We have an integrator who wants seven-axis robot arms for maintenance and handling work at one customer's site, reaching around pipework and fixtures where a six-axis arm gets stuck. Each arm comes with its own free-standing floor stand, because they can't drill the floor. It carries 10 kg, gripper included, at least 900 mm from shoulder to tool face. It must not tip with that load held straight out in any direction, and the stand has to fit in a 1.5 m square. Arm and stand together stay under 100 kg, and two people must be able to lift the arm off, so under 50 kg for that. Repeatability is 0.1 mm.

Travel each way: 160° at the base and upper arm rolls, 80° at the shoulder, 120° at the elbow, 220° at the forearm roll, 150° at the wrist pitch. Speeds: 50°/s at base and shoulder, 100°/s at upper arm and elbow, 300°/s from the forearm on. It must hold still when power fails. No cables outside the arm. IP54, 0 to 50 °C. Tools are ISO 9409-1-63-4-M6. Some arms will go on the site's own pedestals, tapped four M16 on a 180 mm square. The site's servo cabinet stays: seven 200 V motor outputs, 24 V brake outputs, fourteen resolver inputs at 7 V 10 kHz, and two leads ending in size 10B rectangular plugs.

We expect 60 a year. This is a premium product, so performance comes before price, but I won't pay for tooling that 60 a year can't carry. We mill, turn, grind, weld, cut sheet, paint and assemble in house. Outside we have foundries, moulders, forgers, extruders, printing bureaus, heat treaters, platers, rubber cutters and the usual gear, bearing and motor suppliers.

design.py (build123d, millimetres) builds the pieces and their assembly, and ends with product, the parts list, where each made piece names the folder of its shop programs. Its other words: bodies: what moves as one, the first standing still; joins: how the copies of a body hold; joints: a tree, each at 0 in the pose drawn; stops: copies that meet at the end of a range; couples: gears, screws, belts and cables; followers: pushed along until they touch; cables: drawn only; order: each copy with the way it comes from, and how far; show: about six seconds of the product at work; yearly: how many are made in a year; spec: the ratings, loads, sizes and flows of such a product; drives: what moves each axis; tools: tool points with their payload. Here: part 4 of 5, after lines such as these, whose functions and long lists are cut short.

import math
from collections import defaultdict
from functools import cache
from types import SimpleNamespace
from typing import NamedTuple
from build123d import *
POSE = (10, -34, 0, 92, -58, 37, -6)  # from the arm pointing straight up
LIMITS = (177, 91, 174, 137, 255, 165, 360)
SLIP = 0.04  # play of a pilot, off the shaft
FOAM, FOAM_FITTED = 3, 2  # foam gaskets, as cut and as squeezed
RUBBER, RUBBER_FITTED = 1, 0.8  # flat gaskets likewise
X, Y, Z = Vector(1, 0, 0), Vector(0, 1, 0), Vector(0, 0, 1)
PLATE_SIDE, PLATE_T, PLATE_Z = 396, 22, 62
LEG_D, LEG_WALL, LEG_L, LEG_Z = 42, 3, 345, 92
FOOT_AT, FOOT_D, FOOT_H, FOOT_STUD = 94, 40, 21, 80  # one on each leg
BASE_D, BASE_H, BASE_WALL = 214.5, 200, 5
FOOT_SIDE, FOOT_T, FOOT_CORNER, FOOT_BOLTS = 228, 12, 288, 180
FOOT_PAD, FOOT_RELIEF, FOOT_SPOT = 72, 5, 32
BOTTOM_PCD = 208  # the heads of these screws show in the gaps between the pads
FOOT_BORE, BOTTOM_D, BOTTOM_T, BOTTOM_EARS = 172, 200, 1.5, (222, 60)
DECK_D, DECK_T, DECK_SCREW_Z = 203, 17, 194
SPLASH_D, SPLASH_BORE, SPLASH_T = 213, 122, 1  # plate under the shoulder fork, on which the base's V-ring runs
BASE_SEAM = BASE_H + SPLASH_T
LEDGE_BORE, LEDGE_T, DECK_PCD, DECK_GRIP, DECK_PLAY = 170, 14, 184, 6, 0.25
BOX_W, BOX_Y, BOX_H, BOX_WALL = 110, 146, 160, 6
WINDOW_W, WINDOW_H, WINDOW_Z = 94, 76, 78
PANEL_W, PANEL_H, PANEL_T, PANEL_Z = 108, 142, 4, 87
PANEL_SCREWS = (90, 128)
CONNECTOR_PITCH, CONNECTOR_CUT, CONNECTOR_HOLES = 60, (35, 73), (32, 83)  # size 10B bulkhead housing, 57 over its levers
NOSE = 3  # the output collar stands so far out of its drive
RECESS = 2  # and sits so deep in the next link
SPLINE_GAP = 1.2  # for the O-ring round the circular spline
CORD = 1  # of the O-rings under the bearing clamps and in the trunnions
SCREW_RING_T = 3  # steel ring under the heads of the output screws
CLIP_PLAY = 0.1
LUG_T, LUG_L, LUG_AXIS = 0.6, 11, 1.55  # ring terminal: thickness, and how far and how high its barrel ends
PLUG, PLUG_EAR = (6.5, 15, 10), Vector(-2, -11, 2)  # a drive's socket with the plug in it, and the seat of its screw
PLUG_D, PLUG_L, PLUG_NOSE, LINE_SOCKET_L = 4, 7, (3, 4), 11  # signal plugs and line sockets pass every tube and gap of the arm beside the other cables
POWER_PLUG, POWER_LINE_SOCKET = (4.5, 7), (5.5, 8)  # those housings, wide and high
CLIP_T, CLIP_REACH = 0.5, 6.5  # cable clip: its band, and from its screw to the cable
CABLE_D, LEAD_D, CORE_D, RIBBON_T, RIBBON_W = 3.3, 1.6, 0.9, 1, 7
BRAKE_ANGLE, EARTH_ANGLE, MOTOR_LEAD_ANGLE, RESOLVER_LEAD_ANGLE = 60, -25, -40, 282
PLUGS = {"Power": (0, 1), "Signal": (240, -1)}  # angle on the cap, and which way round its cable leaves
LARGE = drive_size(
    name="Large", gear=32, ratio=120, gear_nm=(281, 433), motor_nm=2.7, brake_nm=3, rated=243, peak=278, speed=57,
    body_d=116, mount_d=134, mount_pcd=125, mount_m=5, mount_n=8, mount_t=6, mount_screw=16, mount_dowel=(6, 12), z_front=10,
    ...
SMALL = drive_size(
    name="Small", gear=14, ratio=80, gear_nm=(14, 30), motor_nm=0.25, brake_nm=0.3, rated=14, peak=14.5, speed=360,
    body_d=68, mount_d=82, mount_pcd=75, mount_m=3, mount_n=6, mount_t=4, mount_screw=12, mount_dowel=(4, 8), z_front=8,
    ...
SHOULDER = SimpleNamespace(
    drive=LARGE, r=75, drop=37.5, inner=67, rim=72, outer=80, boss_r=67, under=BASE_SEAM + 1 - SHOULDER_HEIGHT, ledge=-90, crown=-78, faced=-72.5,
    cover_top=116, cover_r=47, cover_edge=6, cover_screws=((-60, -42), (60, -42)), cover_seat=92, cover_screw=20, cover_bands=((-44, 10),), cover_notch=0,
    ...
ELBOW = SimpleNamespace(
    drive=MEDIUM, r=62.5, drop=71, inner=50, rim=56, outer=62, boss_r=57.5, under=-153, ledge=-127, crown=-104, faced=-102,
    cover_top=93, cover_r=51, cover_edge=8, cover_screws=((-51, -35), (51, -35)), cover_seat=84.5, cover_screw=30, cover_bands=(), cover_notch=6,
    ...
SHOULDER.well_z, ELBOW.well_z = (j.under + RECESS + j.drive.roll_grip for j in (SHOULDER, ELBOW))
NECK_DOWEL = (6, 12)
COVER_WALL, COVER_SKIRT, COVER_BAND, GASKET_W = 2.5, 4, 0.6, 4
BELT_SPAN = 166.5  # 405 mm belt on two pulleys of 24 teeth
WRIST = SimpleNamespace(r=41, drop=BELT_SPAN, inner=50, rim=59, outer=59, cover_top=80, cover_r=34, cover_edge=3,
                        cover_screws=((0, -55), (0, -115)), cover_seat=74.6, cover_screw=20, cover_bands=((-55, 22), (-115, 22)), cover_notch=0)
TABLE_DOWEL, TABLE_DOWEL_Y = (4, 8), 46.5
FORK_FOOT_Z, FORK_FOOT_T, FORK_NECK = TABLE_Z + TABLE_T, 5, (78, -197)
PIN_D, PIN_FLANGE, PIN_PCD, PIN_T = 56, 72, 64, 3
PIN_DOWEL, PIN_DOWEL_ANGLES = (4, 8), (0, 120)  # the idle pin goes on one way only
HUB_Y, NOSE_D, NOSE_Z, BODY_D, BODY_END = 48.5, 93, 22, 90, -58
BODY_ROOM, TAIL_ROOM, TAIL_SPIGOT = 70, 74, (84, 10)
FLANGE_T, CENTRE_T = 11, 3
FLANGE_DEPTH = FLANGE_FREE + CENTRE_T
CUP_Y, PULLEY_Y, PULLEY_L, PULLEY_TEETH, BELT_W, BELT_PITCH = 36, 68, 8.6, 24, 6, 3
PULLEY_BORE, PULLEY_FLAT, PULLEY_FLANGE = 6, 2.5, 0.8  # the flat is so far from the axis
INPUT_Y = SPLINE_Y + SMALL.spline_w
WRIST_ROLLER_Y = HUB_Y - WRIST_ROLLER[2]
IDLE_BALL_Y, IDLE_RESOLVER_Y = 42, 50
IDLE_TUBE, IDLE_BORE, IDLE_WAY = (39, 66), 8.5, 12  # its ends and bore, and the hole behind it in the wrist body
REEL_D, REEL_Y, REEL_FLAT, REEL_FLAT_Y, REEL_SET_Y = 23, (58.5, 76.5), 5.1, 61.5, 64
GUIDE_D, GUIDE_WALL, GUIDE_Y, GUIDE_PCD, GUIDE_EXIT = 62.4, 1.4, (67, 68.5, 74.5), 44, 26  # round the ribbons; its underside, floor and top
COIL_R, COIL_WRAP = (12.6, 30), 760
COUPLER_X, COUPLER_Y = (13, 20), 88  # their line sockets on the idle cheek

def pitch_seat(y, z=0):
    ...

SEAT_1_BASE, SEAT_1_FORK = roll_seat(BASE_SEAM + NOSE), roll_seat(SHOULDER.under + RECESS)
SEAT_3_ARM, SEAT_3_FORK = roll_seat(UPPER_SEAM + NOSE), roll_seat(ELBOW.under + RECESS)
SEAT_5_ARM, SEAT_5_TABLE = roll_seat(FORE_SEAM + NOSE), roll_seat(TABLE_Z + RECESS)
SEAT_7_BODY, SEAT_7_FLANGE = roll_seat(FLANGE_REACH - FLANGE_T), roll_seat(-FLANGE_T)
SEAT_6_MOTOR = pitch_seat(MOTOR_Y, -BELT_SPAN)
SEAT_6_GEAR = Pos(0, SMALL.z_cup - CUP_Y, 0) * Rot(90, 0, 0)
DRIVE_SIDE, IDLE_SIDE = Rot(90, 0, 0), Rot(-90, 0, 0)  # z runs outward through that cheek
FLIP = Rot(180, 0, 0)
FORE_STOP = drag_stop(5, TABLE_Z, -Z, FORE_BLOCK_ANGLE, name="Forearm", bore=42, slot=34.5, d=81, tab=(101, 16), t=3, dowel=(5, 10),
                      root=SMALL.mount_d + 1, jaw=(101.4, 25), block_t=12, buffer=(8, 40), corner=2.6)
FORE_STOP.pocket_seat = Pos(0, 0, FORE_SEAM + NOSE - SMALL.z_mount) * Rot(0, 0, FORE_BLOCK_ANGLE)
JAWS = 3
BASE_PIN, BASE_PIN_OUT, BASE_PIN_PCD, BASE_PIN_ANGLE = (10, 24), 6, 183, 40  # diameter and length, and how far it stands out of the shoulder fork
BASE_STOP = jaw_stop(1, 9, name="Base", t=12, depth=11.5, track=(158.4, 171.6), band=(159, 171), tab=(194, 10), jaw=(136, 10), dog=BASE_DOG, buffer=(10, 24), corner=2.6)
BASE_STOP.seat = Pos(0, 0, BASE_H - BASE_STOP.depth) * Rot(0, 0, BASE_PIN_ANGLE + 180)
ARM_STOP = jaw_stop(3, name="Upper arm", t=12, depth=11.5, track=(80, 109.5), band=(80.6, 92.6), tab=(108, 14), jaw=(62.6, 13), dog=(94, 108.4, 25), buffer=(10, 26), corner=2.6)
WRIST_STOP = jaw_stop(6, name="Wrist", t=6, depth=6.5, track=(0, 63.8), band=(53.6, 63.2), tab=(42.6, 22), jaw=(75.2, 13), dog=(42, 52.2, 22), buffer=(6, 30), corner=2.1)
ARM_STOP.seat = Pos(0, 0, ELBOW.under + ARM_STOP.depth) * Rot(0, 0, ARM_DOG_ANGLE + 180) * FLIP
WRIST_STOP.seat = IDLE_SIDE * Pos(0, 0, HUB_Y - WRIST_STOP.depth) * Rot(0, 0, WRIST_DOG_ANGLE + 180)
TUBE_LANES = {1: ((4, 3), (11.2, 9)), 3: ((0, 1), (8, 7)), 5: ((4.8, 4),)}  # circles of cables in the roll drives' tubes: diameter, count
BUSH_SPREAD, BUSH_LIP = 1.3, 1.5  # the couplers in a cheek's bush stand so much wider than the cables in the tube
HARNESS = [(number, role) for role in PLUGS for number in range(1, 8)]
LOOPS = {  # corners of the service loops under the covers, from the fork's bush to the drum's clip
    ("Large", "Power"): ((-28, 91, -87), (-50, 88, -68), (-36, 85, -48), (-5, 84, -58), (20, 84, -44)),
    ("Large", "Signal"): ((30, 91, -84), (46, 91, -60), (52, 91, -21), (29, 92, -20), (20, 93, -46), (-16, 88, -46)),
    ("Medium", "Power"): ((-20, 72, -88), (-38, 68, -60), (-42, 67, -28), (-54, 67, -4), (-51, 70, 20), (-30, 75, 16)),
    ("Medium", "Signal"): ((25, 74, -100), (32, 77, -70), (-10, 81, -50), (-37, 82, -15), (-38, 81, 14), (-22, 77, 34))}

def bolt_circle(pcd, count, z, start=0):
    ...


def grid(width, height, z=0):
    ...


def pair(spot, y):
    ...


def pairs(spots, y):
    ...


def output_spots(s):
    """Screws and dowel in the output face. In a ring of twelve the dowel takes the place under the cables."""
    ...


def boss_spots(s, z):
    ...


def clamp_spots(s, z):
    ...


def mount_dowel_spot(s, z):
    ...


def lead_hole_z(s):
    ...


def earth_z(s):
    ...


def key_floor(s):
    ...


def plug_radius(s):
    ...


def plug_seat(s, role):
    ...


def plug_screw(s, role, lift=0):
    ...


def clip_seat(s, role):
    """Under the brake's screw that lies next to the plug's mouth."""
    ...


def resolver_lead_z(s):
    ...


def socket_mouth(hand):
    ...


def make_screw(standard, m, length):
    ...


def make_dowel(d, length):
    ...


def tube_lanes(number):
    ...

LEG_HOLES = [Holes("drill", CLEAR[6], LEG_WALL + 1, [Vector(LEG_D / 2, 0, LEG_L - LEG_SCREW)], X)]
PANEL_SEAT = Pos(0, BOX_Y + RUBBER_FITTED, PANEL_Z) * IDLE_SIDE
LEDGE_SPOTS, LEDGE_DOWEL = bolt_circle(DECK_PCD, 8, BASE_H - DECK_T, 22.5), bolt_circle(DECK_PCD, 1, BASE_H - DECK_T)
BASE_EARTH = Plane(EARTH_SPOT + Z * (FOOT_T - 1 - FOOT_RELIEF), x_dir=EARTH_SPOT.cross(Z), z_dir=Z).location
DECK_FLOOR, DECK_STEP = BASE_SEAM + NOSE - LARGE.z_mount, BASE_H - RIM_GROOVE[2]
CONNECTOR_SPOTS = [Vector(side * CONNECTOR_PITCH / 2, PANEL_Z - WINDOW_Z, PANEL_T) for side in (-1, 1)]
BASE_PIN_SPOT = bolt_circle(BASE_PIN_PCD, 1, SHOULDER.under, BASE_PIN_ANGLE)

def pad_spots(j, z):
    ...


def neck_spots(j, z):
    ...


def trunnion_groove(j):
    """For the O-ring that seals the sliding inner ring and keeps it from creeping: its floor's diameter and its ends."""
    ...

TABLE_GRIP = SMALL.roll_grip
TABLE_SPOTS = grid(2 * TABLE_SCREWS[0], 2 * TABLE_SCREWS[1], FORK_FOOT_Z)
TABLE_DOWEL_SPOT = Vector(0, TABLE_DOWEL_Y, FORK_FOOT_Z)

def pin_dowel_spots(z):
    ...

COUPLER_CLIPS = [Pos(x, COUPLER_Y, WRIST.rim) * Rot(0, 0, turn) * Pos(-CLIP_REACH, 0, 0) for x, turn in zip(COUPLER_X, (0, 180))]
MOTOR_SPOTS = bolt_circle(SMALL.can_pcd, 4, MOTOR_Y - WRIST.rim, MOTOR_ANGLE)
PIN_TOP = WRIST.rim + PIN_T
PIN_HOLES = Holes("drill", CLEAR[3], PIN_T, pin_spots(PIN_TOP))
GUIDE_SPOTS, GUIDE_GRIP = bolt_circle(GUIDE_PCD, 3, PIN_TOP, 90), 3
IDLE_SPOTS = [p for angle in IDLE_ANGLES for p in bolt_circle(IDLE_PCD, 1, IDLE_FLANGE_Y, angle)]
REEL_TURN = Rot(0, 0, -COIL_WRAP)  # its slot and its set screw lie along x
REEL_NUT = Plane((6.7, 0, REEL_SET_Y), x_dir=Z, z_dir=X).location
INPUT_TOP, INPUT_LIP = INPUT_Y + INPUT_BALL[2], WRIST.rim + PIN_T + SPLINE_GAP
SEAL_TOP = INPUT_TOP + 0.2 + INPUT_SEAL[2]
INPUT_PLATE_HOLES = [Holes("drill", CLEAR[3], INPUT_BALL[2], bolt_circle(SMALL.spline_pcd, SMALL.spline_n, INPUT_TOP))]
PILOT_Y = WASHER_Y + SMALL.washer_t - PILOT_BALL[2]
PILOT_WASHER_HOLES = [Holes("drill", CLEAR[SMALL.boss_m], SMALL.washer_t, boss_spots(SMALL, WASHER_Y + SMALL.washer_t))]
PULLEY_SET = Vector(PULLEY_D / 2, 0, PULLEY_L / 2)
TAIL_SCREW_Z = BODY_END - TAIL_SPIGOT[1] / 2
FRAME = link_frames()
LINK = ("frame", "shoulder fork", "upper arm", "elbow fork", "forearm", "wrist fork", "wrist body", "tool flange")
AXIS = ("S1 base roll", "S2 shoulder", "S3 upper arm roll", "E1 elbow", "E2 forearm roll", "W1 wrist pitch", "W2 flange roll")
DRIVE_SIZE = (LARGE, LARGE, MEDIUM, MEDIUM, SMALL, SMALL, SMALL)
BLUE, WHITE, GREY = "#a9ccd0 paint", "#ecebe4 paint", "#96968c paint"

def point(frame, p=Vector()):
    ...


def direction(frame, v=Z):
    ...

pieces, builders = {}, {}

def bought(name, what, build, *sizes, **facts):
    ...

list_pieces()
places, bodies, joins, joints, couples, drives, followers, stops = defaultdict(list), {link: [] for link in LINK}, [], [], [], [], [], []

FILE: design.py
SCREW_NAME = {"ISO4762": "Cap screw", "ISO7380": "Button screw", "ISO10642": "Countersunk screw", "ISO4026": "Set screw"}


def put(name, place, body, on=None, how="press"):
    """Places a copy on a body, and gives its name."""
    places[name].append(place)
    copy = f"{name}-{len(places[name])}"
    bodies.setdefault(body, []).append(copy)
    if on:
        joins.append([copy, on, how])
    return copy


def step(copies, frame=None, way=Z, travel=40):
    copies = [copies] if isinstance(copies, str) else list(copies)
    return {"put": copies, "from": direction(frame, way), "travel": travel} if frame else {"put": copies}


def group(name, steps, frame, way=Z, travel=40):
    return [{"group": name, "steps": steps}, step("@" + name, frame, way, travel)]


def screws(m, length, frame, spots, way, body, standard="ISO4762", travel=None, finish="blackened steel"):
    name = bought(f"{SCREW_NAME[standard]} M{m}x{length}" + " painted" * (finish == BLUE), f"{standard} M{m}x{length}", make_screw, standard, m, length, finish=finish)
    return step([put(name, frame * Plane(p, z_dir=way).location, body) for p in spots], frame, way, travel or length + 10)


def radial_screws(m, length, frame, spots, body, standard, **more):
    return [screws(m, length, frame, [p], Vector(p.X, p.Y).normalized(), body, standard, **more) for p in spots]


def dowels(d, length, frame, spots, way, body, on):
    """Each stands on its spot, at the bottom of its hole."""
    name = bought(f"Dowel {d}x{length}", f"ISO2338 {d}x{length}", make_dowel, d, length)
    return step([put(name, frame * Plane(p, z_dir=way).location, body, on) for p in spots], frame, way, 15)


def bearing(name, place, housing, shaft, seat="press"):
    """housing and shaft: (body, the copy that the ring is fast to, or None where it slides or is clamped). glue is retaining compound."""
    return [put(f"{name} outer ring", place, *housing, "glue"), put(f"{name} inner ring", place, *shaft, seat)]


def hinge(name, on, moves, frame, way=Z, **more):
    joints.append({"name": name, "type": "hinge", "on": on, "moves": moves, "at": point(frame), "axis": direction(frame, way), **more})


def wave_generator(s, case, body, shaft):
    """The key turns it; shoulder and circlip take its thrust."""
    key = put(f"{s.name} key", case * Plane((key_floor(s), 0, s.z_key), x_dir=Z, z_dir=X).location, body, shaft)
    cam, clip = put(f"{s.name} wave generator", case, body), put(f"{s.name} circlip", case * Pos(0, 0, s.z_groove + CLIP_PLAY), body, shaft, "snap")
    return cam, [step(key, case, X, 10), step(cam, case, -Z, 30), step(clip, case, -Z, 20)]


def stop_block(g, link, host):
    """The block and its buffers, in their pocket of that link."""
    seat, body = FRAME[link] * g.pocket_seat, LINK[link]
    buffers = [put(f"{g.name} stop buffer", seat * Rot(0, 0, side * (g.pocket - g.buffer[1]) / 2), body, host, "glue") for side in (-1, 1)]
    return [step(buffers, seat, Z, 15), step(put(f"{g.name} stop block", seat, body), seat, Z, 15)]


def drag_ring(g, link, host, block):
    """The ring and the dowel in its slot, in the face of that link."""
    seat, name = FRAME[link] * g.seat, f"{g.name} drag ring"
    dowel, ring = dowels(*g.dowel, seat, [Vector(-g.slot, 0, g.t - g.dowel[1])], Z, LINK[link], host), put(name, seat, name.lower())
    hinge(name.lower(), LINK[link], name.lower(), seat, range=[-g.swing, g.swing])
    followers.append({"joint": name.lower(), "between": [ring, block], "pushed": True})
    stops.extend({"joint": name.lower(), "at": at, "between": [ring, *dowel["put"]]} for at in (-g.swing, g.swing))
    return [dowel, step(ring, seat, Z, 15)]


def jaw_ring(g, link, host, dog):
    """The buffers and the ring, in the face of that link."""
    seat, name, body = FRAME[link] * g.seat, f"{g.name} drag ring", LINK[link]
    buffers = [put(f"{g.name} stop buffer", seat * Rot(0, 0, 360 * k / JAWS + side * (g.pocket - g.buffer[1]) / 2), body, host, "glue") for k in range(JAWS) for side in (-1, 1)]
    ring = put(name, seat, name.lower())
    hinge(name.lower(), body, name.lower(), seat, range=[-g.swing, g.swing])
    followers.append({"joint": name.lower(), "between": [ring, dog], "pushed": True})
    stops.extend({"joint": name.lower(), "at": at, "between": [ring, buffer]} for at, buffer in zip((-g.swing, g.swing), buffers))
    return [step(buffers, seat, Z, 15), step(ring, seat, Z, 15)]


def earth(seat, body, *path):
    """A ring terminal under a screw of its own, on bare metal; path leads out of a closed room."""
    steps = [step(put("Earth terminal", seat, body), seat, Z, 10), screws(3, 6, seat, [Z * LUG_T], Z, body, "ISO7380", finish="zinc steel")]
    return [{"put": s["put"], "path": [direction(seat, move) for move in path]} for s in steps] if path else steps


def can_earth(s):
    return Rot(0, 0, EARTH_ANGLE) * Plane((s.rim_d / 2, 0, earth_z(s)), x_dir=Z, z_dir=X).location


def cheek_earth(j):
    (x, z), (to_x, _, to_z) = j.earth, LOOPS[j.drive.name, "Power"][2]
    return Plane((x, j.outer, z), x_dir=(to_x - x, 0, to_z - z), z_dir=Y).location


def past(number):
    """The cables that go on beyond that axis."""
    return [c for c in HARNESS if c[0] > number]


def band(number):
    """Those cables as they lie side by side: the next to leave are outermost."""
    return sorted(past(number), key=lambda c: (c[0] - 8) * PLUGS[c[1]][1])


def lane_in(number, wire):
    return sorted(tube_lanes(number), key=lambda p: (round(p.X, 2), -p.X * p.Y))[band(number).index(wire)]


def coupler_mouth(role):
    """On the wrist's idle cheek; the plug lies toward the wrist centre."""
    high = POWER_LINE_SOCKET[1] / 2 if role == "Power" else PLUG_D / 2 + CLIP_T
    return Pos(dict(zip(PLUGS, COUPLER_X))[role], COUPLER_Y - LINE_SOCKET_L / 2, WRIST.rim + high) * Rot(90, 0, 0)


def motor(number, s, case, body, shaft_name):
    """Motor, brake and motor resolver. Gives its copies, and the steps before the motor plate is bolted down, after it, for the cap and after that.
    The resolvers' stators are bonded in the cap on the bench. The motor resolver's rotor slides on to its shoulder, so that no press loads the rotor's bearings,
    and is set in retaining compound of medium strength; a puller that bears on the shaft's end draws it to change a brake or seal."""
    n, rotor, at = s.name, f"rotor {number}", lambda z: case * Pos(0, 0, z)
    plate, can, cap = (put(f"{n} {part}", case, body) for part in ("motor plate", "motor can", "resolver cap"))
    shaft = put(shaft_name, case, rotor)
    magnets, stator = put(f"{n} magnet rotor", at(s.z_stack), rotor, shaft, "glue"), put(f"{n} stator", at(s.z_stack), body, can, "glue")
    seal = put(f"{n} shaft seal", at(s.z_plate + 1 + s.shaft_seal[1]) * FLIP, body, plate)  # its lip faces the grease
    front = [step(shaft), step(magnets, case, Z, 80), step(bearing(f"{n} rotor bearing", at(s.z_ball), (body, plate), (rotor, shaft)), case, -Z, 45),
             step(bearing(f"{n} rotor bearing", at(s.z_floor), (body, None), (rotor, shaft)), case, Z, 50),  # slides in the can, under the wave spring
             *group(f"motor plate {number}", [step(plate), step(seal, case, -Z, 20)], case, -Z, 55)]
    side = case * Rot(0, 0, MOTOR_LEAD_ANGLE)
    grommet = put("Lead grommet", side * Pos(s.stator_d / 2 + s.can_wall, 0, lead_hole_z(s)) * Rot(0, 90, 0), body, can)
    can_steps = [step(can), step(grommet, side, X, 10), step(put(f"{n} wave spring", at(s.z_floor + s.ball[2]), body), case, -Z, 60),
                 step([stator, put(f"{n} windings", at(s.z_stack), body)], case, -Z, 50), *earth(case * can_earth(s), body)]
    rear = [*group(f"can {number}", can_steps, case, Z, 100), screws(s.can_m, 10, case, bolt_circle(s.can_pcd, 4, s.z_land + 3, s.can_angle), Z, body, "ISO7380" if s is SMALL else "ISO4762"),
            step([put(f"{n} brake body", at(s.z_brake), body), put(f"{n} brake disc", at(s.z_brake), rotor)], case, Z, 50),
            step(put(f"{n} motor resolver rotor", at(s.z_resolver), rotor, shaft, "glue"), case, Z, 30)]
    cap_stator = step(put(f"{n} motor resolver stator", at(s.z_resolver), body, cap, "glue"), case, -Z, 30)
    clips = [] if s is SMALL else [put(f"Cable clip M{s.brake_m}", case * clip_seat(s, role), body) for role in PLUGS]
    heads = [p + Z * 2 * CLIP_T * (k < len(clips)) for k, p in enumerate(bolt_circle(s.brake_pcd, 3, s.z_flange, BRAKE_ANGLE))]
    sockets = {role: put(f"{role} socket", case * plug_seat(s, role), body) for role in PLUGS}
    mouths = {role: case * plug_seat(s, role) * socket_mouth(hand) for role, (_, hand) in PLUGS.items()}
    last = [*[step(clip, case, Z, 25) for clip in clips], screws(s.brake_m, s.brake_screw, case, heads, Z, body), step(sockets.values(), case, Z, 25),
            screws(3, 6, case, [plug_screw(s, role, PLUG_EAR.Z) for role in PLUGS], Z, body, "ISO7380", finish="zinc steel"),
            *[{"put": [put(f"{role} plug", mouth, body, sockets[role])], "path": [direction(mouth, Z * (PLUG_NOSE[1] + 1)), direction(case, Z * 25)]} for role, mouth in mouths.items()]]
    hinge(rotor, body, rotor, case)
    drives.append({"joint": AXIS[number - 1], "by": [stator, magnets], "rated": s.rated, "peak": s.peak, "speed": s.speed, "brake": True})
    return SimpleNamespace(rotor=rotor, shaft=shaft, cap=cap, front=front, rear=rear, cap_stator=cap_stator, last=last)


def drive(number, case, body, out, out_body):
    """A whole drive, built on the bench and pushed into its link. case and out: the frames of its housing and of its output."""
    s = DRIVE_SIZE[number - 1]
    n, behind = s.name, Pos(0, 0, s.z_resolver + s.resolver_w)
    collar, cup = put(f"{n} output collar", out, out_body), put(f"{n} flexspline", out, out_body)
    tube = put(f"{n} cable tube", out, out_body, collar, "glue")
    output = [step(collar), step(bearing(f"{n} crossed roller", case * Pos(0, 0, s.z_bearing), (body, None), (out_body, collar)), out, Z, 25),
              step(put(f"{n} hub disc", out, out_body), out, Z, 15), step(cup, out, Z, 15), step(put(f"{n} flexspline washer", out, out_body), out),
              screws(s.boss_m, s.boss_screw, out, boss_spots(s, s.z_cup + s.boss_t + s.washer_t), Z, out_body, travel=60), step(tube, out, Z, 70),
              step(put(f"{n} V ring", out * Pos(0, 0, s.z_nose), out_body, tube), out, Z, s.z_end),
              dowels(*s.dowel[:2], out, [p + Z * s.dowel[2] for p in output_spots(s)[1]], -Z, out_body, collar)]
    clamp, m = put(f"{n} bearing clamp", case, body), motor(number, s, case, body, f"{n} rotor shaft")
    cam, cam_steps = wave_generator(s, case, m.rotor, m.shaft)
    cap_steps = [step(m.cap), step(put(f"{n} steady bush", case * behind * Pos(0, 0, s.resolver_w), body, m.cap), case, -Z, 30),
                 step(put(f"{n} output resolver stator", case * behind, body, m.cap, "glue"), case, -Z, 30), m.cap_stator]
    steps = [step(put(f"{n} gear housing", case, body)), *group(f"output {number}", output, case, -Z, s.z_end + 5),
             step(put(f"{n} clamp O ring", case * Pos(0, 0, s.z_bearing + 0.38 * CORD), body), case, -Z, 20), step(clamp, case, -Z, 20),
             screws(s.clamp_m, s.clamp_screw, case, clamp_spots(s, s.z_clamp), -Z, body),
             step(put(f"{n} joint seal", case * Pos(0, 0, NOSE), body, clamp), case, -Z, 15),
             step(put(f"{n} circular spline", case, body), case, Z, 115), step(put(f"{n} O ring", case * Pos(0, 0, s.z_lip - SPLINE_GAP / 2), body), case, Z, 110),
             *group(f"rotor {number}", [*m.front, *cam_steps], case, Z, 120),
             screws(s.spline_m, s.spline_screw, case, bolt_circle(s.spline_pcd, s.spline_n, s.z_land - s.spline_m - 0.5), Z, body), *m.rear,
             step(put(f"{n} output resolver rotor", out * behind, out_body, tube), case, Z, 20), *group(f"cap {number}", cap_steps, case, Z, 30), *m.last]
    if number in TUBE_LANES:
        steps.append(step(put(f"{n} liner", out * Pos(0, 0, s.z_end), out_body, tube), out, Z, s.z_end + 15))
    couples.append({"follows": m.rotor, "drive": AXIS[number - 1], "ratio": s.ratio, "between": [cam, cup], "unit": True})
    return group(f"drive {number}", steps, case, -Z, s.z_end + 10)


def mount(s, case, body, link, ring=()):
    """Clocks a drive in its link by a dowel, and screws it down, under the nose ring if there is one."""
    pin = dowels(*s.mount_dowel, case, mount_dowel_spot(s, s.z_front + s.mount_dowel[1]), -Z, body, link)
    return [pin, *ring, screws(s.mount_m, s.mount_screw, case, bolt_circle(s.mount_pcd, s.mount_n, s.z_front - 2 * len(ring)), -Z, body)]


def output_screws(s, length, out, grip, body, **more):
    return screws(s.out_m, length, out, [p - Z * grip for p in output_spots(s)[0]], -Z, body, **more)


def output_joint(s, length, out, grip, body):
    """A fork on a drive's collar. Eleven screws hold 700 N m (large) or 345 (medium) by friction, against 480 or 213 in a brake stop."""
    ring = put(f"{s.name} screw ring", out * Pos(0, 0, -grip - SCREW_RING_T), body)
    return [step(ring, out, -Z, 45), output_screws(s, length, out, grip + SCREW_RING_T, body, travel=60)]


def covers(name, j, frame, body):
    steps = []
    for side in (frame, frame * Rot(0, 0, 180)):
        cover = put(name, side, body)
        gasket = put(f"{name} gasket", side * Pos(0, -j.rim, 0) * DRIVE_SIDE, body, cover, "glue")
        steps += [*group(cover.lower(), [step(cover), step(gasket, side, Y, 10)], side, -Y, 50),
                  screws(4, j.cover_screw, side, [Vector(x, -j.cover_seat, z) for x, z in j.cover_screws], -Y, body, travel=50)]
    return steps


def stand():
    floor, body = Location(), LINK[0]
    plate = put("Stand plate", Pos(0, 0, PLATE_Z), body)
    seat = put("Stand seat", Pos(0, 0, PLATE_Z + PLATE_T), body, plate, "weld")  # MIG fillet welds
    welded, fitted = [step(plate), step(seat, floor)], []
    for angle in range(0, 360, 90):
        root = Rot(0, 0, angle) * Pos(PLATE_SIDE / 2, 0, LEG_Z) * Rot(0, 90, 0)
        tip, foot = root * Pos(0, 0, LEG_L), Rot(0, 0, angle) * Pos(PLATE_SIDE / 2 + LEG_L + FOOT_AT, 0, FOOT_H)
        leg = put("Outrigger tube", root, body, seat, "weld")
        joins.append([leg, plate, "weld"])
        welded.append(step(leg, root))
        fitted += [step(put("Leg end", tip, body), tip, Z, 50), screws(6, 12, root, LEG_HOLES[0].spots, X, body, "ISO7380"),
                   step([put(f"Foot {part}", foot, body) for part in ("stud", "base", "sole")], foot, -Z, 30)]
    return [{"group": "stand", "steps": welded + fitted}, step("@stand")]


def base():
    frame, body = FRAME[0], LINK[0]
    panel = frame * PANEL_SEAT
    casting, deck = put("Base", frame, body), put("Base deck", frame, body)
    steps = [step(casting), *earth(frame * BASE_EARTH, body, Z * 30, -Y * 40, Z * BASE_H), dowels(6, 12, frame, [LEDGE_DOWEL[0] - Z * 6], Z, body, casting), step(deck, frame),
             screws(6, 20, frame, [p + Z * DECK_GRIP for p in LEDGE_SPOTS], Z, body),
             *radial_screws(4, 5, frame, bolt_circle(DECK_D - DECK_PLAY + 2 * 5, 8, DECK_SCREW_Z), body, "ISO4026"),  # take up the deck's play
             *drive(1, frame * SEAT_1_BASE, body, FRAME[1] * SEAT_1_FORK, LINK[1]), *mount(LARGE, frame * SEAT_1_BASE, body, deck), *jaw_ring(BASE_STOP, 0, deck, "Base stop pin-1"),
             step(put("Base V ring", frame * Pos(0, 0, DECK_STEP), body, deck), frame, Z, 15),
             step(put("Connector gasket", panel * Pos(0, 0, -RUBBER_FITTED), body), panel), step(put("Connector plate", panel, body), panel), screws(4, 10, panel, grid(*PANEL_SCREWS, PANEL_T), Z, body)]
    for name, spot in zip(("Power connector", "Signal connector"), CONNECTOR_SPOTS):
        steps += [step(put(name, panel * Pos(spot), body), panel), screws(4, 8, panel * Pos(spot), grid(*CONNECTOR_HOLES, 4), Z, body, travel=45)]
    under = FOOT_RELIEF - RUBBER_FITTED - BOTTOM_T
    steps += [step(put("Bottom gasket", frame * Pos(0, 0, FOOT_RELIEF - RUBBER), body), frame, -Z),
              step(put("Bottom plate", frame * Pos(0, 0, under), body), frame, -Z), screws(4, 8, frame, bolt_circle(BOTTOM_PCD, 4, under), -Z, body, "ISO7380")]
    return [*group("base", steps, frame), step([put("Washer M16", frame * Pos(p), body) for p in grid(FOOT_BOLTS, FOOT_BOLTS, FOOT_T)], frame, Z, 200),
            screws(16, 40, frame, grid(FOOT_BOLTS, FOOT_BOLTS, FOOT_T + 3), Z, body, travel=240)]

def pitch_joint(name, j, number):
    """Fork, drum with its drive, and support cheek of axis 2 or 4."""
    s, frame, body, drum_frame, drum_body = j.drive, FRAME[number - 1], LINK[number - 1], FRAME[number], LINK[number]
    seat, below = pitch_seat(j.inner + RECESS), SEAT_1_FORK if j is SHOULDER else SEAT_3_FORK
    fork, drum, cheek = put(f"{name} fork", frame, body), put(f"{name} drum", drum_frame, drum_body), put(f"{name} support cheek", frame, body)
    # The outer ring is set in retaining compound, which takes up the offset between the drive's bearing and the cheek's seat.
    # The inner ring slides, greased, on the trunnion: so the drum floats there, and the cheek comes off with its bearing.
    rings = bearing(f"{name} trunnion bearing", frame * IDLE_SIDE * Pos(0, 0, j.inner + 0.5), (body, cheek), (drum_body, None))
    cord = put(f"{name} trunnion O ring", drum_frame * IDLE_SIDE * Pos(0, 0, sum(trunnion_groove(j)[1:]) / 2), drum_body)
    drum_steps = [step(drum), step(cord, frame, Y, 20), *drive(number, drum_frame * seat, drum_body, frame * seat, body), *mount(s, drum_frame * seat, drum_body, drum)]
    way = frame * Pos(0, j.outer, j.way_z) * IDLE_SIDE
    bush = put(f"{name} cable bush", way, body, cheek)
    mouths = [way * Pos(lane_in(j.roll, wire) * BUSH_SPREAD + Z * (BUSH_LIP - PLUG_L)) for wire in past(j.roll) if wire[1] == "Signal"]
    sockets = [put("Signal line socket", mouth, body, bush) for mouth in mouths]
    plugs = [put("Signal plug", mouth, body, socket) for mouth, socket in zip(mouths, sockets)]
    fork_steps = [step(fork), step([put(f"{name} stop pad", frame * Pos(p), body, fork, "glue") for p in pad_spots(j, j.pad[3])], frame, Z, 20)]
    if j is SHOULDER:
        fork_steps += [step(put("Base stop pin", frame * Pos(BASE_PIN_SPOT[0] - Z * BASE_PIN_OUT), body, fork), frame, -Z, BASE_PIN[1]),  # pressed to a gauge
                       step(put("Splash plate", frame * Pos(0, 0, j.under - SPLASH_T), body, fork, "glue"), frame, -Z, 20)]
    else:
        fork_steps += jaw_ring(ARM_STOP, 3, fork, "Upper arm-1")
    return [*group(f"{name} fork".lower(), fork_steps, frame), *output_joint(s, s.roll_screw, frame * below, s.roll_grip, body),
            step(put(f"{name} well cap", frame * Pos(0, 0, j.crown), body, fork), frame, Z, 20),
            *group(f"{name} drum".lower(), drum_steps, frame, Y, 200), *output_joint(s, s.pitch_screw, frame * seat, j.outer - j.inner - RECESS, body),
            dowels(5, 12, frame, pair(j.cheek_dowels, j.inner - 6), Y, body, fork),
            *group(f"{name} support cheek".lower(), [step(cheek), step(rings, frame, -Y, 20), *earth(frame * cheek_earth(j), body)], frame, Y, 60),
            screws(6, 16, frame, pairs(j.cheek_screws, j.inner + 7), Y, body, travel=60),
            *group(f"{name} cable bush".lower(), [step(bush), step(sockets, way, -Z, 20), step(plugs, way, Z, 20)], way, Z, 30)]


def arm(joint, j, name, number, seat, out, stop=None):
    """A pitch joint, the arm on its drum."""
    frame, body = FRAME[number], LINK[number]
    steps, link = pitch_joint(joint, j, number), put(name, frame, body)
    steps += [dowels(*NECK_DOWEL, frame, [Vector(j.neck_dowel, 0, j.neck_z - NECK_DOWEL[1] / 2)], Z, body, f"{joint} drum-1"), step(link, frame)]
    for spot in neck_spots(j, j.screw_z):
        copy = screws(6, j.neck_screw, frame, [spot], Z, body, finish=BLUE)["put"]
        steps.append({"put": copy, "path": [direction(frame, Z * (j.neck_screw + 4)), direction(frame, Vector(spot.X, spot.Y).normalized() * 50)]})
    return [*steps, *drive(number + 1, frame * seat, body, FRAME[number + 1] * out, LINK[number + 1]), *mount(DRIVE_SIZE[number], frame * seat, body, link),
            *(stop_block(stop, number, link) if stop else ())]


def wrist_gear():
    """The gear of axis 6 in its pin. Its shaft stands with the pulley's set screw between the belt's runs."""
    s, body, inner, inner_body, shaft_body, side = SMALL, LINK[5], FRAME[6], LINK[6], "wrist input", FRAME[5] * DRIVE_SIDE
    spun, gear = side * Rot(0, 0, -90), FRAME[5] * SEAT_6_GEAR
    cup, washer = put("Small flexspline", inner * SEAT_6_GEAR, inner_body), put("Wrist pilot washer", inner * DRIVE_SIDE, inner_body)
    shaft, plate = put("Wrist input shaft", spun, shaft_body), put("Wrist input plate", side, body)
    cam, cam_steps = wave_generator(s, gear * Rot(0, 0, -90), shaft_body, shaft)
    shaft_steps = [step(shaft), *cam_steps, step(bearing("Input bearing", side * Pos(0, 0, INPUT_Y), (body, plate), (shaft_body, shaft)), side, Z, 25)]
    hinge(shaft_body, body, shaft_body, FRAME[5], Y)
    couples.append({"follows": shaft_body, "drive": AXIS[5], "ratio": -s.ratio, "between": [cam, cup], "unit": True})
    return shaft_body, spun, [
        step(cup, side), step(washer, side), screws(s.boss_m, 10, inner * DRIVE_SIDE, PILOT_WASHER_HOLES[0].spots, Z, inner_body, travel=40),
        step(bearing("Pilot bearing", side * Pos(0, 0, PILOT_Y), (inner_body, washer), (shaft_body, None)), side),
        step(put("Small circular spline", gear, body), side), *group("wrist input shaft", shaft_steps, side),
        step(put("Small O ring", side * Pos(0, 0, INPUT_LIP - SPLINE_GAP / 2), body), side),
        *group("wrist input plate", [step(plate), step(put("Input seal", side * Pos(0, 0, SEAL_TOP) * FLIP, body, plate), side, Z, 15)], side),
        screws(3, 25, side, INPUT_PLATE_HOLES[0].spots, Z, body)]


def wrist_idle_side():
    """Through the idle cheek: tube, pin with the output resolver, then reel, guide and the ribbons' couplers."""
    body, inner_body, idle, inner = LINK[5], LINK[6], FRAME[5] * IDLE_SIDE, FRAME[6] * IDLE_SIDE
    tube, pin, reel = put("Wrist idle tube", inner, inner_body), put("Wrist idle pin", idle, body), inner * REEL_TURN
    tube_steps = [step(tube), step(bearing("Wrist idle bearing", idle * Pos(0, 0, IDLE_BALL_Y), (body, None), (inner_body, tube)), idle),
                  step(put("Small output resolver rotor", inner * Pos(0, 0, IDLE_RESOLVER_Y), inner_body, tube), idle)]
    pin_steps = [step(pin), step(put("Small output resolver stator", idle * Pos(0, 0, IDLE_RESOLVER_Y), body, pin, "glue"), idle, -Z)]
    steps = [*group("idle tube", tube_steps, idle), screws(3, 10, inner, IDLE_SPOTS, Z, inner_body, "ISO10642", travel=40),
             dowels(*PIN_DOWEL, idle, pin_dowel_spots(PIN_TOP - PIN_DOWEL[1]), Z, body, "Wrist fork-1"), *group("idle pin", pin_steps, idle), screws(3, 10, idle, PIN_HOLES.spots, Z, body),
             *group("cable reel", [step(put("Wrist cable reel", reel, inner_body)), step(put("Nut M3", reel * REEL_NUT, inner_body), reel, -Z, 15)], idle),
             screws(3, 5, reel, [Vector(REEL_FLAT + 5, 0, REEL_SET_Y)], X, inner_body, "ISO4026", travel=10),
             step(put("Wrist cable guide", idle, body), idle), screws(3, 8, idle, [p + Z * GUIDE_GRIP for p in GUIDE_SPOTS], Z, body)]
    for role, seat, grip in zip(PLUGS, COUPLER_CLIPS, (PLUG_EAR.Z, 2 * CLIP_T)):
        clips, mouth = [put("Coupler clip", idle * seat, body)] if role == "Signal" else [], idle * coupler_mouth(role)
        socket = put(f"{role} line socket", mouth, body, *clips, how="clamp")
        held = [step(clips), step(socket, mouth, -Z, 15)] if clips else [step(socket)]
        steps += [*group(f"wrist {role.lower()} coupler", [*held, step(put(f"{role} plug", mouth, body, socket), mouth, Z, 15)], idle, Z, 20),
                  screws(3, 6, idle * seat, [Z * grip], Z, body, "ISO7380", finish="zinc steel")]
    return steps


def pulley(seat, body, side):
    wheel = put("Timing pulley", seat, body)
    return wheel, [step(wheel, side, Z, 20), screws(3, 5, seat, [Vector(PULLEY_FLAT - SLIP / 2 + 5, 0, PULLEY_SET.Z)], X, body, "ISO4026")]


def wrist():
    s, frame, body, inner, inner_body, flange = SMALL, FRAME[5], LINK[5], FRAME[6], LINK[6], FRAME[7]
    case, side = frame * SEAT_6_MOTOR, frame * DRIVE_SIDE
    m, table = motor(6, s, case, body, "Belt motor shaft"), put("Wrist turntable", frame, body)
    motor_steps = [*m.front, *m.rear, *group("cap 6", [step(m.cap), m.cap_stator], case, Z, 30), *m.last]
    fork_steps = [step(put("Wrist fork", frame, body)), *group("belt motor", motor_steps, case, Z, 150), screws(3, 10, case, MOTOR_SPOTS, -Z, body)]
    casting, gear_pin = put("Wrist body", inner, inner_body), put("Wrist gear pin", side, body)
    rings = bearing("Wrist bearing", side * Pos(0, 0, WRIST_ROLLER_Y), (inner_body, casting), (body, None))
    body_steps = [step(casting), *drive(7, inner * SEAT_7_BODY, inner_body, flange * SEAT_7_FLANGE, LINK[7]),
                  *mount(s, inner * SEAT_7_BODY, inner_body, casting, ring=[step(put("Nose ring", inner, inner_body), inner)]),
                  *group("wrist bearing", [step(rings), step(put("Wrist bearing clamp", side, body), side, -Z, 15)], side, Z, 20), *jaw_ring(WRIST_STOP, 6, casting, "Wrist idle pin-1"),
                  step(put("Tail gasket", inner * Pos(0, 0, BODY_END - TAIL_SPIGOT[1] - FOAM), inner_body, casting, "glue"), inner, -Z),
                  step(put("Tail cap", inner, inner_body), inner, -Z), *radial_screws(3, 8, inner, bolt_circle(BODY_D, 2, TAIL_SCREW_Z, 90), inner_body, "ISO10642", finish=BLUE)]
    shaft_body, spun, gear_steps = wrist_gear()
    # The belt slides on over the motor's pulley, the gear's pulley goes into its other end, and the motor is drawn back with a spring gauge and clamped.
    motor_wheel, first = pulley(side * Pos(0, -BELT_SPAN, PULLEY_Y), m.rotor, side)
    gear_wheel, second = pulley(spun * Pos(0, 0, PULLEY_Y + PULLEY_L) * FLIP, shaft_body, side)
    belt = put("Timing belt", side * Pos(0, 0, PULLEY_Y), body)
    couples.append({"follows": m.rotor, "drive": shaft_body, "between": [motor_wheel, gear_wheel], "belt": belt})
    return [*group("turntable", [step(table), *drag_ring(FORE_STOP, 5, table, "Forearm stop block-1")], frame), output_screws(s, 10, frame * SEAT_5_TABLE, TABLE_GRIP, body),
            dowels(*TABLE_DOWEL, frame, [TABLE_DOWEL_SPOT - Z * TABLE_DOWEL[1] / 2], Z, body, table),
            *group("wrist fork", fork_steps, frame), screws(4, 12, frame, [p + Z * FORK_FOOT_T for p in TABLE_SPOTS], Z, body, travel=120, finish=BLUE),
            *group("wrist body", body_steps, frame, Z, 180), step(gear_pin, side), screws(3, 10, side, PIN_HOLES.spots, Z, body), *wrist_idle_side(),
            *gear_steps, *first, step(belt, side, Z, 20), *second,
            step(put("Tool flange", flange, LINK[7]), flange), step(put("Centre plate", flange * Pos(0, 0, -FLANGE_DEPTH), LINK[7]), flange),
            output_screws(s, 10, flange * SEAT_7_FLANGE, FLANGE_T - FLANGE_DEPTH + CENTRE_T, LINK[7], standard="ISO10642", finish="nickel")]


# The ranges are the controller's; the padded stops lie a few degrees beyond them.
for k, name in enumerate(AXIS):
    hinge(name, LINK[k], LINK[k + 1], FRAME[k + 1], Y if k % 2 else Z, range=[-LIMITS[k] - POSE[k], LIMITS[k] - POSE[k]])
order = [*stand(), *base(), *arm("Shoulder", SHOULDER, "Upper arm", 2, SEAT_3_ARM, SEAT_3_FORK), *arm("Elbow", ELBOW, "Forearm", 4, SEAT_5_ARM, SEAT_5_TABLE, FORE_STOP), *wrist(),
         *covers("Shoulder cover", SHOULDER, FRAME[1], LINK[1]), *covers("Elbow cover", ELBOW, FRAME[3], LINK[3]), *covers("Wrist cover", WRIST, FRAME[5], LINK[5])]


# ---------------------------------------------------------------- harness
def on_link(k, *spots):
    return [(LINK[k], (FRAME[k] * Pos(p)).position) for p in spots]


def cable(d, finish, corners):
    """A cable through corners (body, point), each rounded to 3.2 diameters."""
    spots, through = [p for _, p in corners], []
    ways = [(b - a).normalized() for a, b in zip(spots, spots[1:])]
    need = [0, *[3.2 * d * math.tan(math.radians(a.get_angle(b)) / 2) for a, b in zip(ways, ways[1:])], 0]
    room = [((b - a).length - 0.4) / max(need[k] + need[k + 1], 0.01) for k, (a, b) in enumerate(zip(spots, spots[1:]))]
    for k, (body, p) in enumerate(corners):
        if k in (0, len(ways)) or need[k] < 1:
            ends = [(p, ways[max(k - 1, 0)] + ways[min(k, len(ways) - 1)])]
        else:
            back = need[k] * min(1, room[k - 1], room[k])
            ends = [(p - ways[k - 1] * back, ways[k - 1]), (p + ways[k] * back, ways[k])]
        through += [[body, [round(v, 2) for v in q], [round(v, 4) for v in way.normalized()]] for q, way in ends]
    return {"d": d, "finish": finish, "through": through}


CASE = (SEAT_1_BASE, pitch_seat(SHOULDER.inner + RECESS), SEAT_3_ARM, pitch_seat(ELBOW.inner + RECESS), SEAT_5_ARM, SEAT_6_MOTOR, SEAT_7_BODY)
CASE_LINK = (0, 2, 2, 4, 4, 5, 6)
LAY = CABLE_D + 0.1  # from cable to cable in a flat band
SPARE = {(3, "Power"): ((38, 170, 104), (38, 805, 169)), (3, "Signal"): ((31, 0, 104), (31, -660, 162)),  # coils (radius, angle, height) that let a roll drive be plugged outside its arm
         (5, "Power"): ((21, 190, 84), (21, 820, 164)), (5, "Signal"): ((17.5, -10, 88), (17.5, -630, 154), (24, -690, 166))}
TWIST_COIL = (12.5, 200, 87, 138, 14)  # takes up the turns of axis 5: radius, first angle, foot, top and lead
INSERT_Y = BOX_Y + RUBBER_FITTED + PANEL_T - 10
EARTH = "green yellow silicone"


def polar(radius, angle, z):
    return Vector(radius, 0, z).rotate(Axis.Z, angle)


def coil(start, end, *more, step=45):
    """Corners of a helix or spiral between two places (radius, angle, height), and on through more."""
    count = math.ceil(abs(end[1] - start[1]) / step)
    return [*[polar(*[a + (b - a) * k / count for a, b in zip(start, end)]) for k in range(count + 1)], *[polar(*p) for p in more]]


def on_drive(number, *spots):
    return on_link(CASE_LINK[number - 1], *[(CASE[number - 1] * Pos(p)).position for p in spots])


def to_plug(number, role, lift=0):
    """Through the clip, if the drive has one, into the plug's mouth."""
    s, hand = DRIVE_SIZE[number - 1], PLUGS[role][1]
    clip = [clip_seat(s, role) * Pos(CLIP_REACH, hand * run, CABLE_D / 2 + CLIP_T + lift) for run in (11, -8) if s is not SMALL]
    mouth = [plug_seat(s, role) * Pos(0, hand * (PLUG[1] / 2 + run), PLUG[2] / 2 + lift) for run in (8, 0)]
    return on_drive(number, *[p.position for p in clip + mouth])


def through_roll(number, lane, lead, top):
    """Up the tube of a roll drive, from so far behind it to the height top in the next link."""
    rear = CASE[number - 1].position.Z - DRIVE_SIZE[number - 1].z_end
    out = {1: SEAT_1_FORK, 3: SEAT_3_FORK, 5: SEAT_5_TABLE}[number].position.Z
    return on_link(number - 1, lane + Z * (rear - lead), lane + Z * (rear + 5)) + on_link(number, lane + Z * (out - 5), lane + Vector(0, -1.1, top - lane.Y))


def service_loop(number, role, lift=0):
    """Round to the clip that turns with the drum, with slack for the whole range."""
    return on_link(number - 1, *[Vector(p) + Y * lift for p in LOOPS[DRIVE_SIZE[number - 1].name, role]]) + to_plug(number, role, lift)


def in_bush(j, lane, y):
    return Vector(lane.X * BUSH_SPREAD, j.outer + y, j.way_z - lane.Y * BUSH_SPREAD)


def to_coupler(j, lane, lead):
    """Up the tube of the roll drive, and across the fork to the support cheek's bush."""
    back = BUSH_LIP - PLUG_L - LINE_SOCKET_L
    return through_roll(j.roll, lane, lead, j.way_z) + on_link(j.roll, Vector(lane.X, j.outer + back - 20, j.way_z - lane.Y), in_bush(j, lane, back - 6), in_bush(j, lane, back))


def through_pitch(number, j, wire, lane):
    """From the bush, past the axis under the cover in a bow that is slack for the whole range, and in through the trunnion."""
    half, shoulder = math.radians(POSE[number - 1]) / 2, j is SHOULDER
    way = on_link(number - 1, in_bush(j, lane, BUSH_LIP), in_bush(j, lane, 14 if wire[0] == number else 9.5 + lane.Y / 5))
    if wire[0] == number:
        return way + service_loop(number, wire[1])
    edge, top = (len(past(number)) - 1) / 2 * LAY, j.cover_top - COVER_WALL - (8 if shoulder else 3)
    x = band(number).index(wire) * LAY - edge
    bow, height = x - math.copysign(edge + 9, half), lambda radius: math.sqrt(radius**2 - x**2)
    gap, wide, neck = j.trunnion_bore / 2 - 2.3, j.room_r - 9, 22 if shoulder else 20
    way += on_link(number - 1, Vector(x, top, -j.drop - 14), Vector(bow, top, -bow * math.tan(half)))
    inside = [Vector(x, j.inner - 13, height(gap)), Vector(x, j.inner - 28, height(wide))] if shoulder else []
    return way + on_link(number, Vector(x, top, height(gap)), *inside, Vector(x, neck, height(wide if shoulder else gap + 1)), Vector(x, neck, j.neck_z + 18))


def twist_coil(wire):
    radius, start, foot, top, lead = TWIST_COIL
    low = foot + band(5).index(wire) * lead / 4
    end = start + 360 * (top - low) / lead
    return on_link(4, polar(radius + 4, start - 50, low - 3), *coil((radius, start, low), (radius, end, top)), polar(radius, end + 42, top + 3), polar(radius - 0.5, end + 85, top + 10), polar(radius / 2 + 0.75, end + 125, top + 17))


def to_wrist(wire, lane):
    """From the forearm roll to the belt motor, or on to a line socket under the idle cover."""
    number, role = wire
    if number == 6:
        spots = [Vector(12, 0, -196)] if PLUGS[role][1] > 0 else [Vector(-13, 4, -196), Vector(-28, 6, -176)]
        return on_link(5, *spots) + to_plug(*wire)
    lead, back = ((IDLE_SIDE * coupler_mouth(role) * Pos(0, 0, -LINE_SOCKET_L - run)).position for run in (35, 0))
    return on_link(5, Vector(lane.X + 3 * (PLUGS[role][1] < 0), back.Y + 4, -BELT_SPAN - 30 + lane.Y), lead, back)


def ribbon(role):
    """From its plug on the idle cheek through the guide's slot, round its coil, into the reel, and through the idle tube to drive 7."""
    side, y, (inner, outer) = -PLUGS[role][1] * RIBBON_T / 2, GUIDE_Y[1] + 0.3 + RIBBON_W / 2, COIL_R
    on = lambda seat, *spots: [(seat * Pos(p)).position for p in spots]
    way = on(IDLE_SIDE * coupler_mouth(role), Z * PLUG_L, Z * (PLUG_L + 6))
    way += on(IDLE_SIDE, *[Vector(outer + side, run, y) for run in (GUIDE_EXIT + 8, GUIDE_EXIT + 2, 5)], *coil((outer + side, 0, y), (inner + side, POSE[5] - COIL_WRAP + 30, y), step=20))
    hub = on(IDLE_SIDE * REEL_TURN, Vector(inner + side + 0.7, -side, y), Vector(-side, -side, y), Vector(-side, -side, IDLE_TUBE[0]))
    x, between = 4 * side, BODY_ROOM / 2 - 4.5 + 2 * side
    spots = [] if side < 0 else [Vector(27, 15, -33.5)]
    return on_link(5, *way) + on_link(6, *hub, Vector(hub[-1].X, between, hub[-1].Z), Vector(-x, between, -33.5), *spots) + to_plug(7, role)


def harness_runs(wire):
    """A cable's runs from the base's connector to its drive; each ends in a plug or a line socket. A power cable passes the bushes unbroken."""
    number, role = wire
    x, y, row = -PLUGS[role][1] * CONNECTOR_PITCH / 2, 96 - 5 * number, WINDOW_Z + 6 * (number - 4)
    way = on_link(0, Vector(x, INSERT_Y, row))
    if number == 1:
        return [way + on_link(0, Vector(x, 105, row), Vector(x + 12, 72, row - 4)) + to_plug(*wire)]
    runs, lead = [], 9 + LAY * number
    way += on_link(0, Vector(x, y, row), Vector(x, y, BASE_SEAM + NOSE - LARGE.z_end - lead))
    for j, lead in ((SHOULDER, lead), (ELBOW, 20)):
        lane = lane_in(j.roll, wire)
        way += to_coupler(j, lane, lead)
        if role == "Signal":
            runs, way = [*runs, way], []
        way += through_pitch(j.roll + 1, j, wire, lane)
        if number == j.roll + 1:
            return [*runs, way]
        if number == j.roll + 2:
            return [*runs, way + on_link(j.roll + 1, *coil(*SPARE[wire])) + to_plug(*wire)]
    lane = lane_in(5, wire)
    return [*runs, way + twist_coil(wire) + through_roll(5, lane, 4, -BELT_SPAN - 30 + lane.Y - 15 * (number == 6)) + to_wrist(wire, lane)]


def drive_leads(number):
    """The short leads from the backs of a drive's plugs to its motor, thermistor, brake, earth screw and resolvers."""
    s = DRIVE_SIZE[number - 1]
    rim, can, cap, hole, high = s.rim_d / 2 + 2, s.stator_d / 2 + s.can_wall, s.resolver_d / 2, lead_hole_z(s), s.z_flange + 7

    def lead(d, finish, role, x, z, *spots, straight=True):
        back = [(plug_seat(s, role) * Pos(x, -PLUGS[role][1] * (PLUG[1] / 2 + run), z)).position for run in (0, 3 * d + 0.5)[:1 + straight]]
        return cable(d, finish, on_drive(number, *back, *spots))

    def to_winding(k):
        """Down the can, and in through its grommet."""
        place = polar(1, 72 * k, 0)
        return [Vector(r, y, z).rotate(Axis.Z, MOTOR_LEAD_ANGLE) for r, y, z in (
            (rim, 2 - k, high), (rim, 2 - k, s.z_brake + 4), (can + 3.4, 2 - k, s.z_floor + 3), (can + 3.4, place.X, hole + place.Y), (s.stator_d / 2 - 2, place.X, hole + place.Y))]
    leads = [lead(CORE_D, f"{colour} silicone", "Power", -k, 8, *to_winding(k)) for k, colour in enumerate(("red", "white", "black"))]
    leads += [lead(CORE_D, "yellow silicone", "Signal", k - 2, 9, *coil((rim - 2, -80, high + 2), (rim - 1, -62, high + 2)), *to_winding(k)) for k in (3, 4)]
    leads += [lead(CORE_D, "blue silicone", "Power", -k, 5, *[polar(r, MOTOR_LEAD_ANGLE - 12 - 2 * k, z) for r, z in ((rim, high - 2), (rim, s.z_cap - 4), (s.brake_d / 2, s.z_cap - 4))]) for k in (0, 1)]
    leads.append(lead(CORE_D, EARTH, "Power", 1.5, 7, *[polar(s.rim_d / 2 + LUG_AXIS, EARTH_ANGLE, z) for z in (s.z_flange + 1, earth_z(s) + LUG_L)]))
    for shift in (-1, 1):
        if number == 6 and shift > 0:  # the output resolver lies in the idle pin
            y = WRIST.rim + PIN_T + 1.3
            way = [(CASE[5].inverse() * Pos(x, to_y, z)).position for x, to_y, z in ((0, 25, -BELT_SPAN + 25), (-8, y, -BELT_SPAN + 25), (-13.5, y, -125), (-13.5, y, 0), (-13.5, IDLE_RESOLVER_Y + s.resolver_w, 0))]
            leads.append(lead(LEAD_D, "grey pvc", "Signal", 0, 7.5, *way))
        else:
            z, corner = resolver_lead_z(s) + shift, plug_radius(s) / math.cos(math.radians(RESOLVER_LEAD_ANGLE - PLUGS["Signal"][0]))
            leads.append(lead(LEAD_D, "grey pvc", "Signal", 0.5, 6.8 + shift, polar(corner, RESOLVER_LEAD_ANGLE, z + 1), polar(cap, RESOLVER_LEAD_ANGLE, z), straight=False))
    return leads


def barrel(seat):
    return [(seat * Pos(x, 0, LUG_AXIS)).position for x in (LUG_L, LUG_L + 8)]


def fork_earth(number, j):
    """A fork holds no drive, so it has a lead of its own, laced to the power cable."""
    return cable(CORE_D, EARTH, on_link(number - 1, *barrel(cheek_earth(j))) + service_loop(number, "Power", 3)[2:])


def base_earth():
    x, z = -CONNECTOR_PITCH / 2, WINDOW_Z - 26
    return cable(2.4, EARTH, on_link(0, *barrel(BASE_EARTH), Vector(x + 14, 94, z), Vector(x, 120, z), Vector(x, INSERT_Y, z)))


JACKET = {"Power": "orange pur", "Signal": "green pur"}
cables = [cable(CABLE_D, JACKET[wire[1]], run) for wire in HARNESS for run in harness_runs(wire)] + [cable(RIBBON_T, JACKET[role], ribbon(role)) for role in PLUGS]
cables += [*[lead for number in range(1, 8) for lead in drive_leads(number)], fork_earth(2, SHOULDER), fork_earth(4, ELBOW), base_earth()]


@cache
def shape(name):
    build, sizes = builders[name]
    return build(*sizes)


def copies(name):
    return [place * shape(name) for place in places[name]]


if __name__ == "__main__":
    assembly = Compound(children=[
        *copies("Stand plate"),  # Stand plate
        *copies("Stand seat"),  # Stand seat
        *copies("Outrigger tube"),  # Outrigger tube
        *copies("Leg end"),  # Leg end
        *copies("Base"),  # Base
        *copies("Base deck"),  # Base deck
        *copies("Splash plate"),  # Splash plate
        *copies("Base V ring"),  # Base V ring
        *copies("Bottom plate"),  # Bottom plate
        *copies("Bottom gasket"),  # Bottom gasket
        *copies("Connector plate"),  # Connector plate
        *copies("Connector gasket"),  # Connector gasket
        *copies("Shoulder fork"),  # Shoulder fork
        *copies("Shoulder support cheek"),  # Shoulder support cheek
        *copies("Shoulder drum"),  # Shoulder drum
        *copies("Shoulder cover"),  # Shoulder cover
        *copies("Shoulder cover gasket"),  # Shoulder cover gasket
        *copies("Shoulder cable bush"),  # Shoulder cable bush
        *copies("Shoulder trunnion O ring"),  # Shoulder trunnion O ring
        *copies("Large screw ring"),  # Large screw ring
        *copies("Shoulder trunnion bearing outer ring"),  # Shoulder trunnion bearing outer ring
        *copies("Shoulder trunnion bearing inner ring"),  # Shoulder trunnion bearing inner ring
        *copies("Shoulder well cap"),  # Shoulder well cap
        *copies("Shoulder stop pad"),  # Shoulder stop pad
        *copies("Elbow fork"),  # Elbow fork
        *copies("Elbow support cheek"),  # Elbow support cheek
        *copies("Elbow drum"),  # Elbow drum
        *copies("Elbow cover"),  # Elbow cover
        *copies("Elbow cover gasket"),  # Elbow cover gasket
        *copies("Elbow cable bush"),  # Elbow cable bush
        *copies("Elbow trunnion O ring"),  # Elbow trunnion O ring
        *copies("Medium screw ring"),  # Medium screw ring
        *copies("Elbow trunnion bearing outer ring"),  # Elbow trunnion bearing outer ring
        *copies("Elbow trunnion bearing inner ring"),  # Elbow trunnion bearing inner ring
        *copies("Elbow well cap"),  # Elbow well cap
        *copies("Elbow stop pad"),  # Elbow stop pad
        *copies("Base drag ring"),  # Base drag ring
        *copies("Base stop pin"),  # Base stop pin
        *copies("Base stop buffer"),  # Base stop buffer
        *copies("Forearm drag ring"),  # Forearm drag ring
        *copies("Forearm stop block"),  # Forearm stop block
        *copies("Forearm stop buffer"),  # Forearm stop buffer
        *copies("Upper arm drag ring"),  # Upper arm drag ring
        *copies("Upper arm stop buffer"),  # Upper arm stop buffer
        *copies("Wrist drag ring"),  # Wrist drag ring
        *copies("Wrist stop buffer"),  # Wrist stop buffer
        *copies("Upper arm"),  # Upper arm
        *copies("Forearm"),  # Forearm
        *copies("Wrist turntable"),  # Wrist turntable
        *copies("Wrist fork"),  # Wrist fork
        *copies("Wrist cover"),  # Wrist cover
        *copies("Wrist cover gasket"),  # Wrist cover gasket
        *copies("Wrist body"),  # Wrist body
        *copies("Tail cap"),  # Tail cap
        *copies("Tail gasket"),  # Tail gasket
        *copies("Nose ring"),  # Nose ring
        *copies("Tool flange"),  # Tool flange
        *copies("Centre plate"),  # Centre plate
        *copies("Wrist gear pin"),  # Wrist gear pin
        *copies("Wrist idle pin"),  # Wrist idle pin
        *copies("Wrist input plate"),  # Wrist input plate
        *copies("Wrist pilot washer"),  # Wrist pilot washer
        *copies("Wrist input shaft"),  # Wrist input shaft
        *copies("Wrist bearing clamp"),  # Wrist bearing clamp
        *copies("Wrist idle tube"),  # Wrist idle tube
        *copies("Wrist cable reel"),  # Wrist cable reel
        *copies("Wrist cable guide"),  # Wrist cable guide
        *copies("Belt motor shaft"),  # Belt motor shaft
        *copies("Foot stud"),  # Foot stud
        *copies("Foot base"),  # Foot base
        *copies("Foot sole"),  # Foot sole
        *copies("Nut M3"),  # Nut M3
        *copies("Washer M16"),  # Washer M16
        *copies("Power connector"),  # Power connector
        *copies("Signal connector"),  # Signal connector
        *copies("Lead grommet"),  # Lead grommet
        *copies("Earth terminal"),  # Earth terminal
        *copies("Power plug"),  # Power plug
        *copies("Power line socket"),  # Power line socket
        *copies("Power socket"),  # Power socket
        *copies("Signal plug"),  # Signal plug
        *copies("Signal line socket"),  # Signal line socket
        *copies("Signal socket"),  # Signal socket
        *copies("Coupler clip"),  # Coupler clip
        *copies("Cable clip M3"),  # Cable clip M3
        *copies("Cable clip M4"),  # Cable clip M4
        *copies("Timing pulley"),  # Timing pulley
        *copies("Timing belt"),  # Timing belt
        *copies("Wrist bearing outer ring"),  # Wrist bearing outer ring
        *copies("Wrist bearing inner ring"),  # Wrist bearing inner ring
        *copies("Wrist idle bearing outer ring"),  # Wrist idle bearing outer ring
        *copies("Wrist idle bearing inner ring"),  # Wrist idle bearing inner ring
        *copies("Input bearing outer ring"),  # Input bearing outer ring
        *copies("Input bearing inner ring"),  # Input bearing inner ring
        *copies("Input seal"),  # Input seal
        *copies("Pilot bearing outer ring"),  # Pilot bearing outer ring
        *copies("Pilot bearing inner ring"),  # Pilot bearing inner ring
        *copies("Large gear housing"),  # Large gear housing
        *copies("Large bearing clamp"),  # Large bearing clamp
        *copies("Large output collar"),  # Large output collar
        *copies("Large hub disc"),  # Large hub disc
        *copies("Large flexspline washer"),  # Large flexspline washer
        *copies("Large cable tube"),  # Large cable tube
        *copies("Large motor plate"),  # Large motor plate
        *copies("Large motor can"),  # Large motor can
        *copies("Large rotor shaft"),  # Large rotor shaft
        *copies("Large resolver cap"),  # Large resolver cap
        *copies("Large circular spline"),  # Large circular spline
        *copies("Large flexspline"),  # Large flexspline
        *copies("Large wave generator"),  # Large wave generator
        *copies("Large key"),  # Large key
        *copies("Large circlip"),  # Large circlip
        *copies("Large stator"),  # Large stator
        *copies("Large windings"),  # Large windings
        *copies("Large magnet rotor"),  # Large magnet rotor
        *copies("Large brake body"),  # Large brake body
        *copies("Large brake disc"),  # Large brake disc
        *copies("Large motor resolver stator"),  # Large motor resolver stator
        *copies("Large motor resolver rotor"),  # Large motor resolver rotor
        *copies("Large output resolver stator"),  # Large output resolver stator
        *copies("Large output resolver rotor"),  # Large output resolver rotor
        *copies("Large crossed roller outer ring"),  # Large crossed roller outer ring
        *copies("Large crossed roller inner ring"),  # Large crossed roller inner ring
        *copies("Large rotor bearing outer ring"),  # Large rotor bearing outer ring
        *copies("Large rotor bearing inner ring"),  # Large rotor bearing inner ring
        *copies("Large joint seal"),  # Large joint seal
        *copies("Large shaft seal"),  # Large shaft seal
        *copies("Large V ring"),  # Large V ring
        *copies("Large liner"),  # Large liner
        *copies("Large steady bush"),  # Large steady bush
        *copies("Large O ring"),  # Large O ring
        *copies("Large clamp O ring"),  # Large clamp O ring
        *copies("Large wave spring"),  # Large wave spring
        *copies("Medium gear housing"),  # Medium gear housing
        *copies("Medium bearing clamp"),  # Medium bearing clamp
        *copies("Medium output collar"),  # Medium output collar
        *copies("Medium hub disc"),  # Medium hub disc
        *copies("Medium flexspline washer"),  # Medium flexspline washer
        *copies("Medium cable tube"),  # Medium cable tube
        *copies("Medium motor plate"),  # Medium motor plate
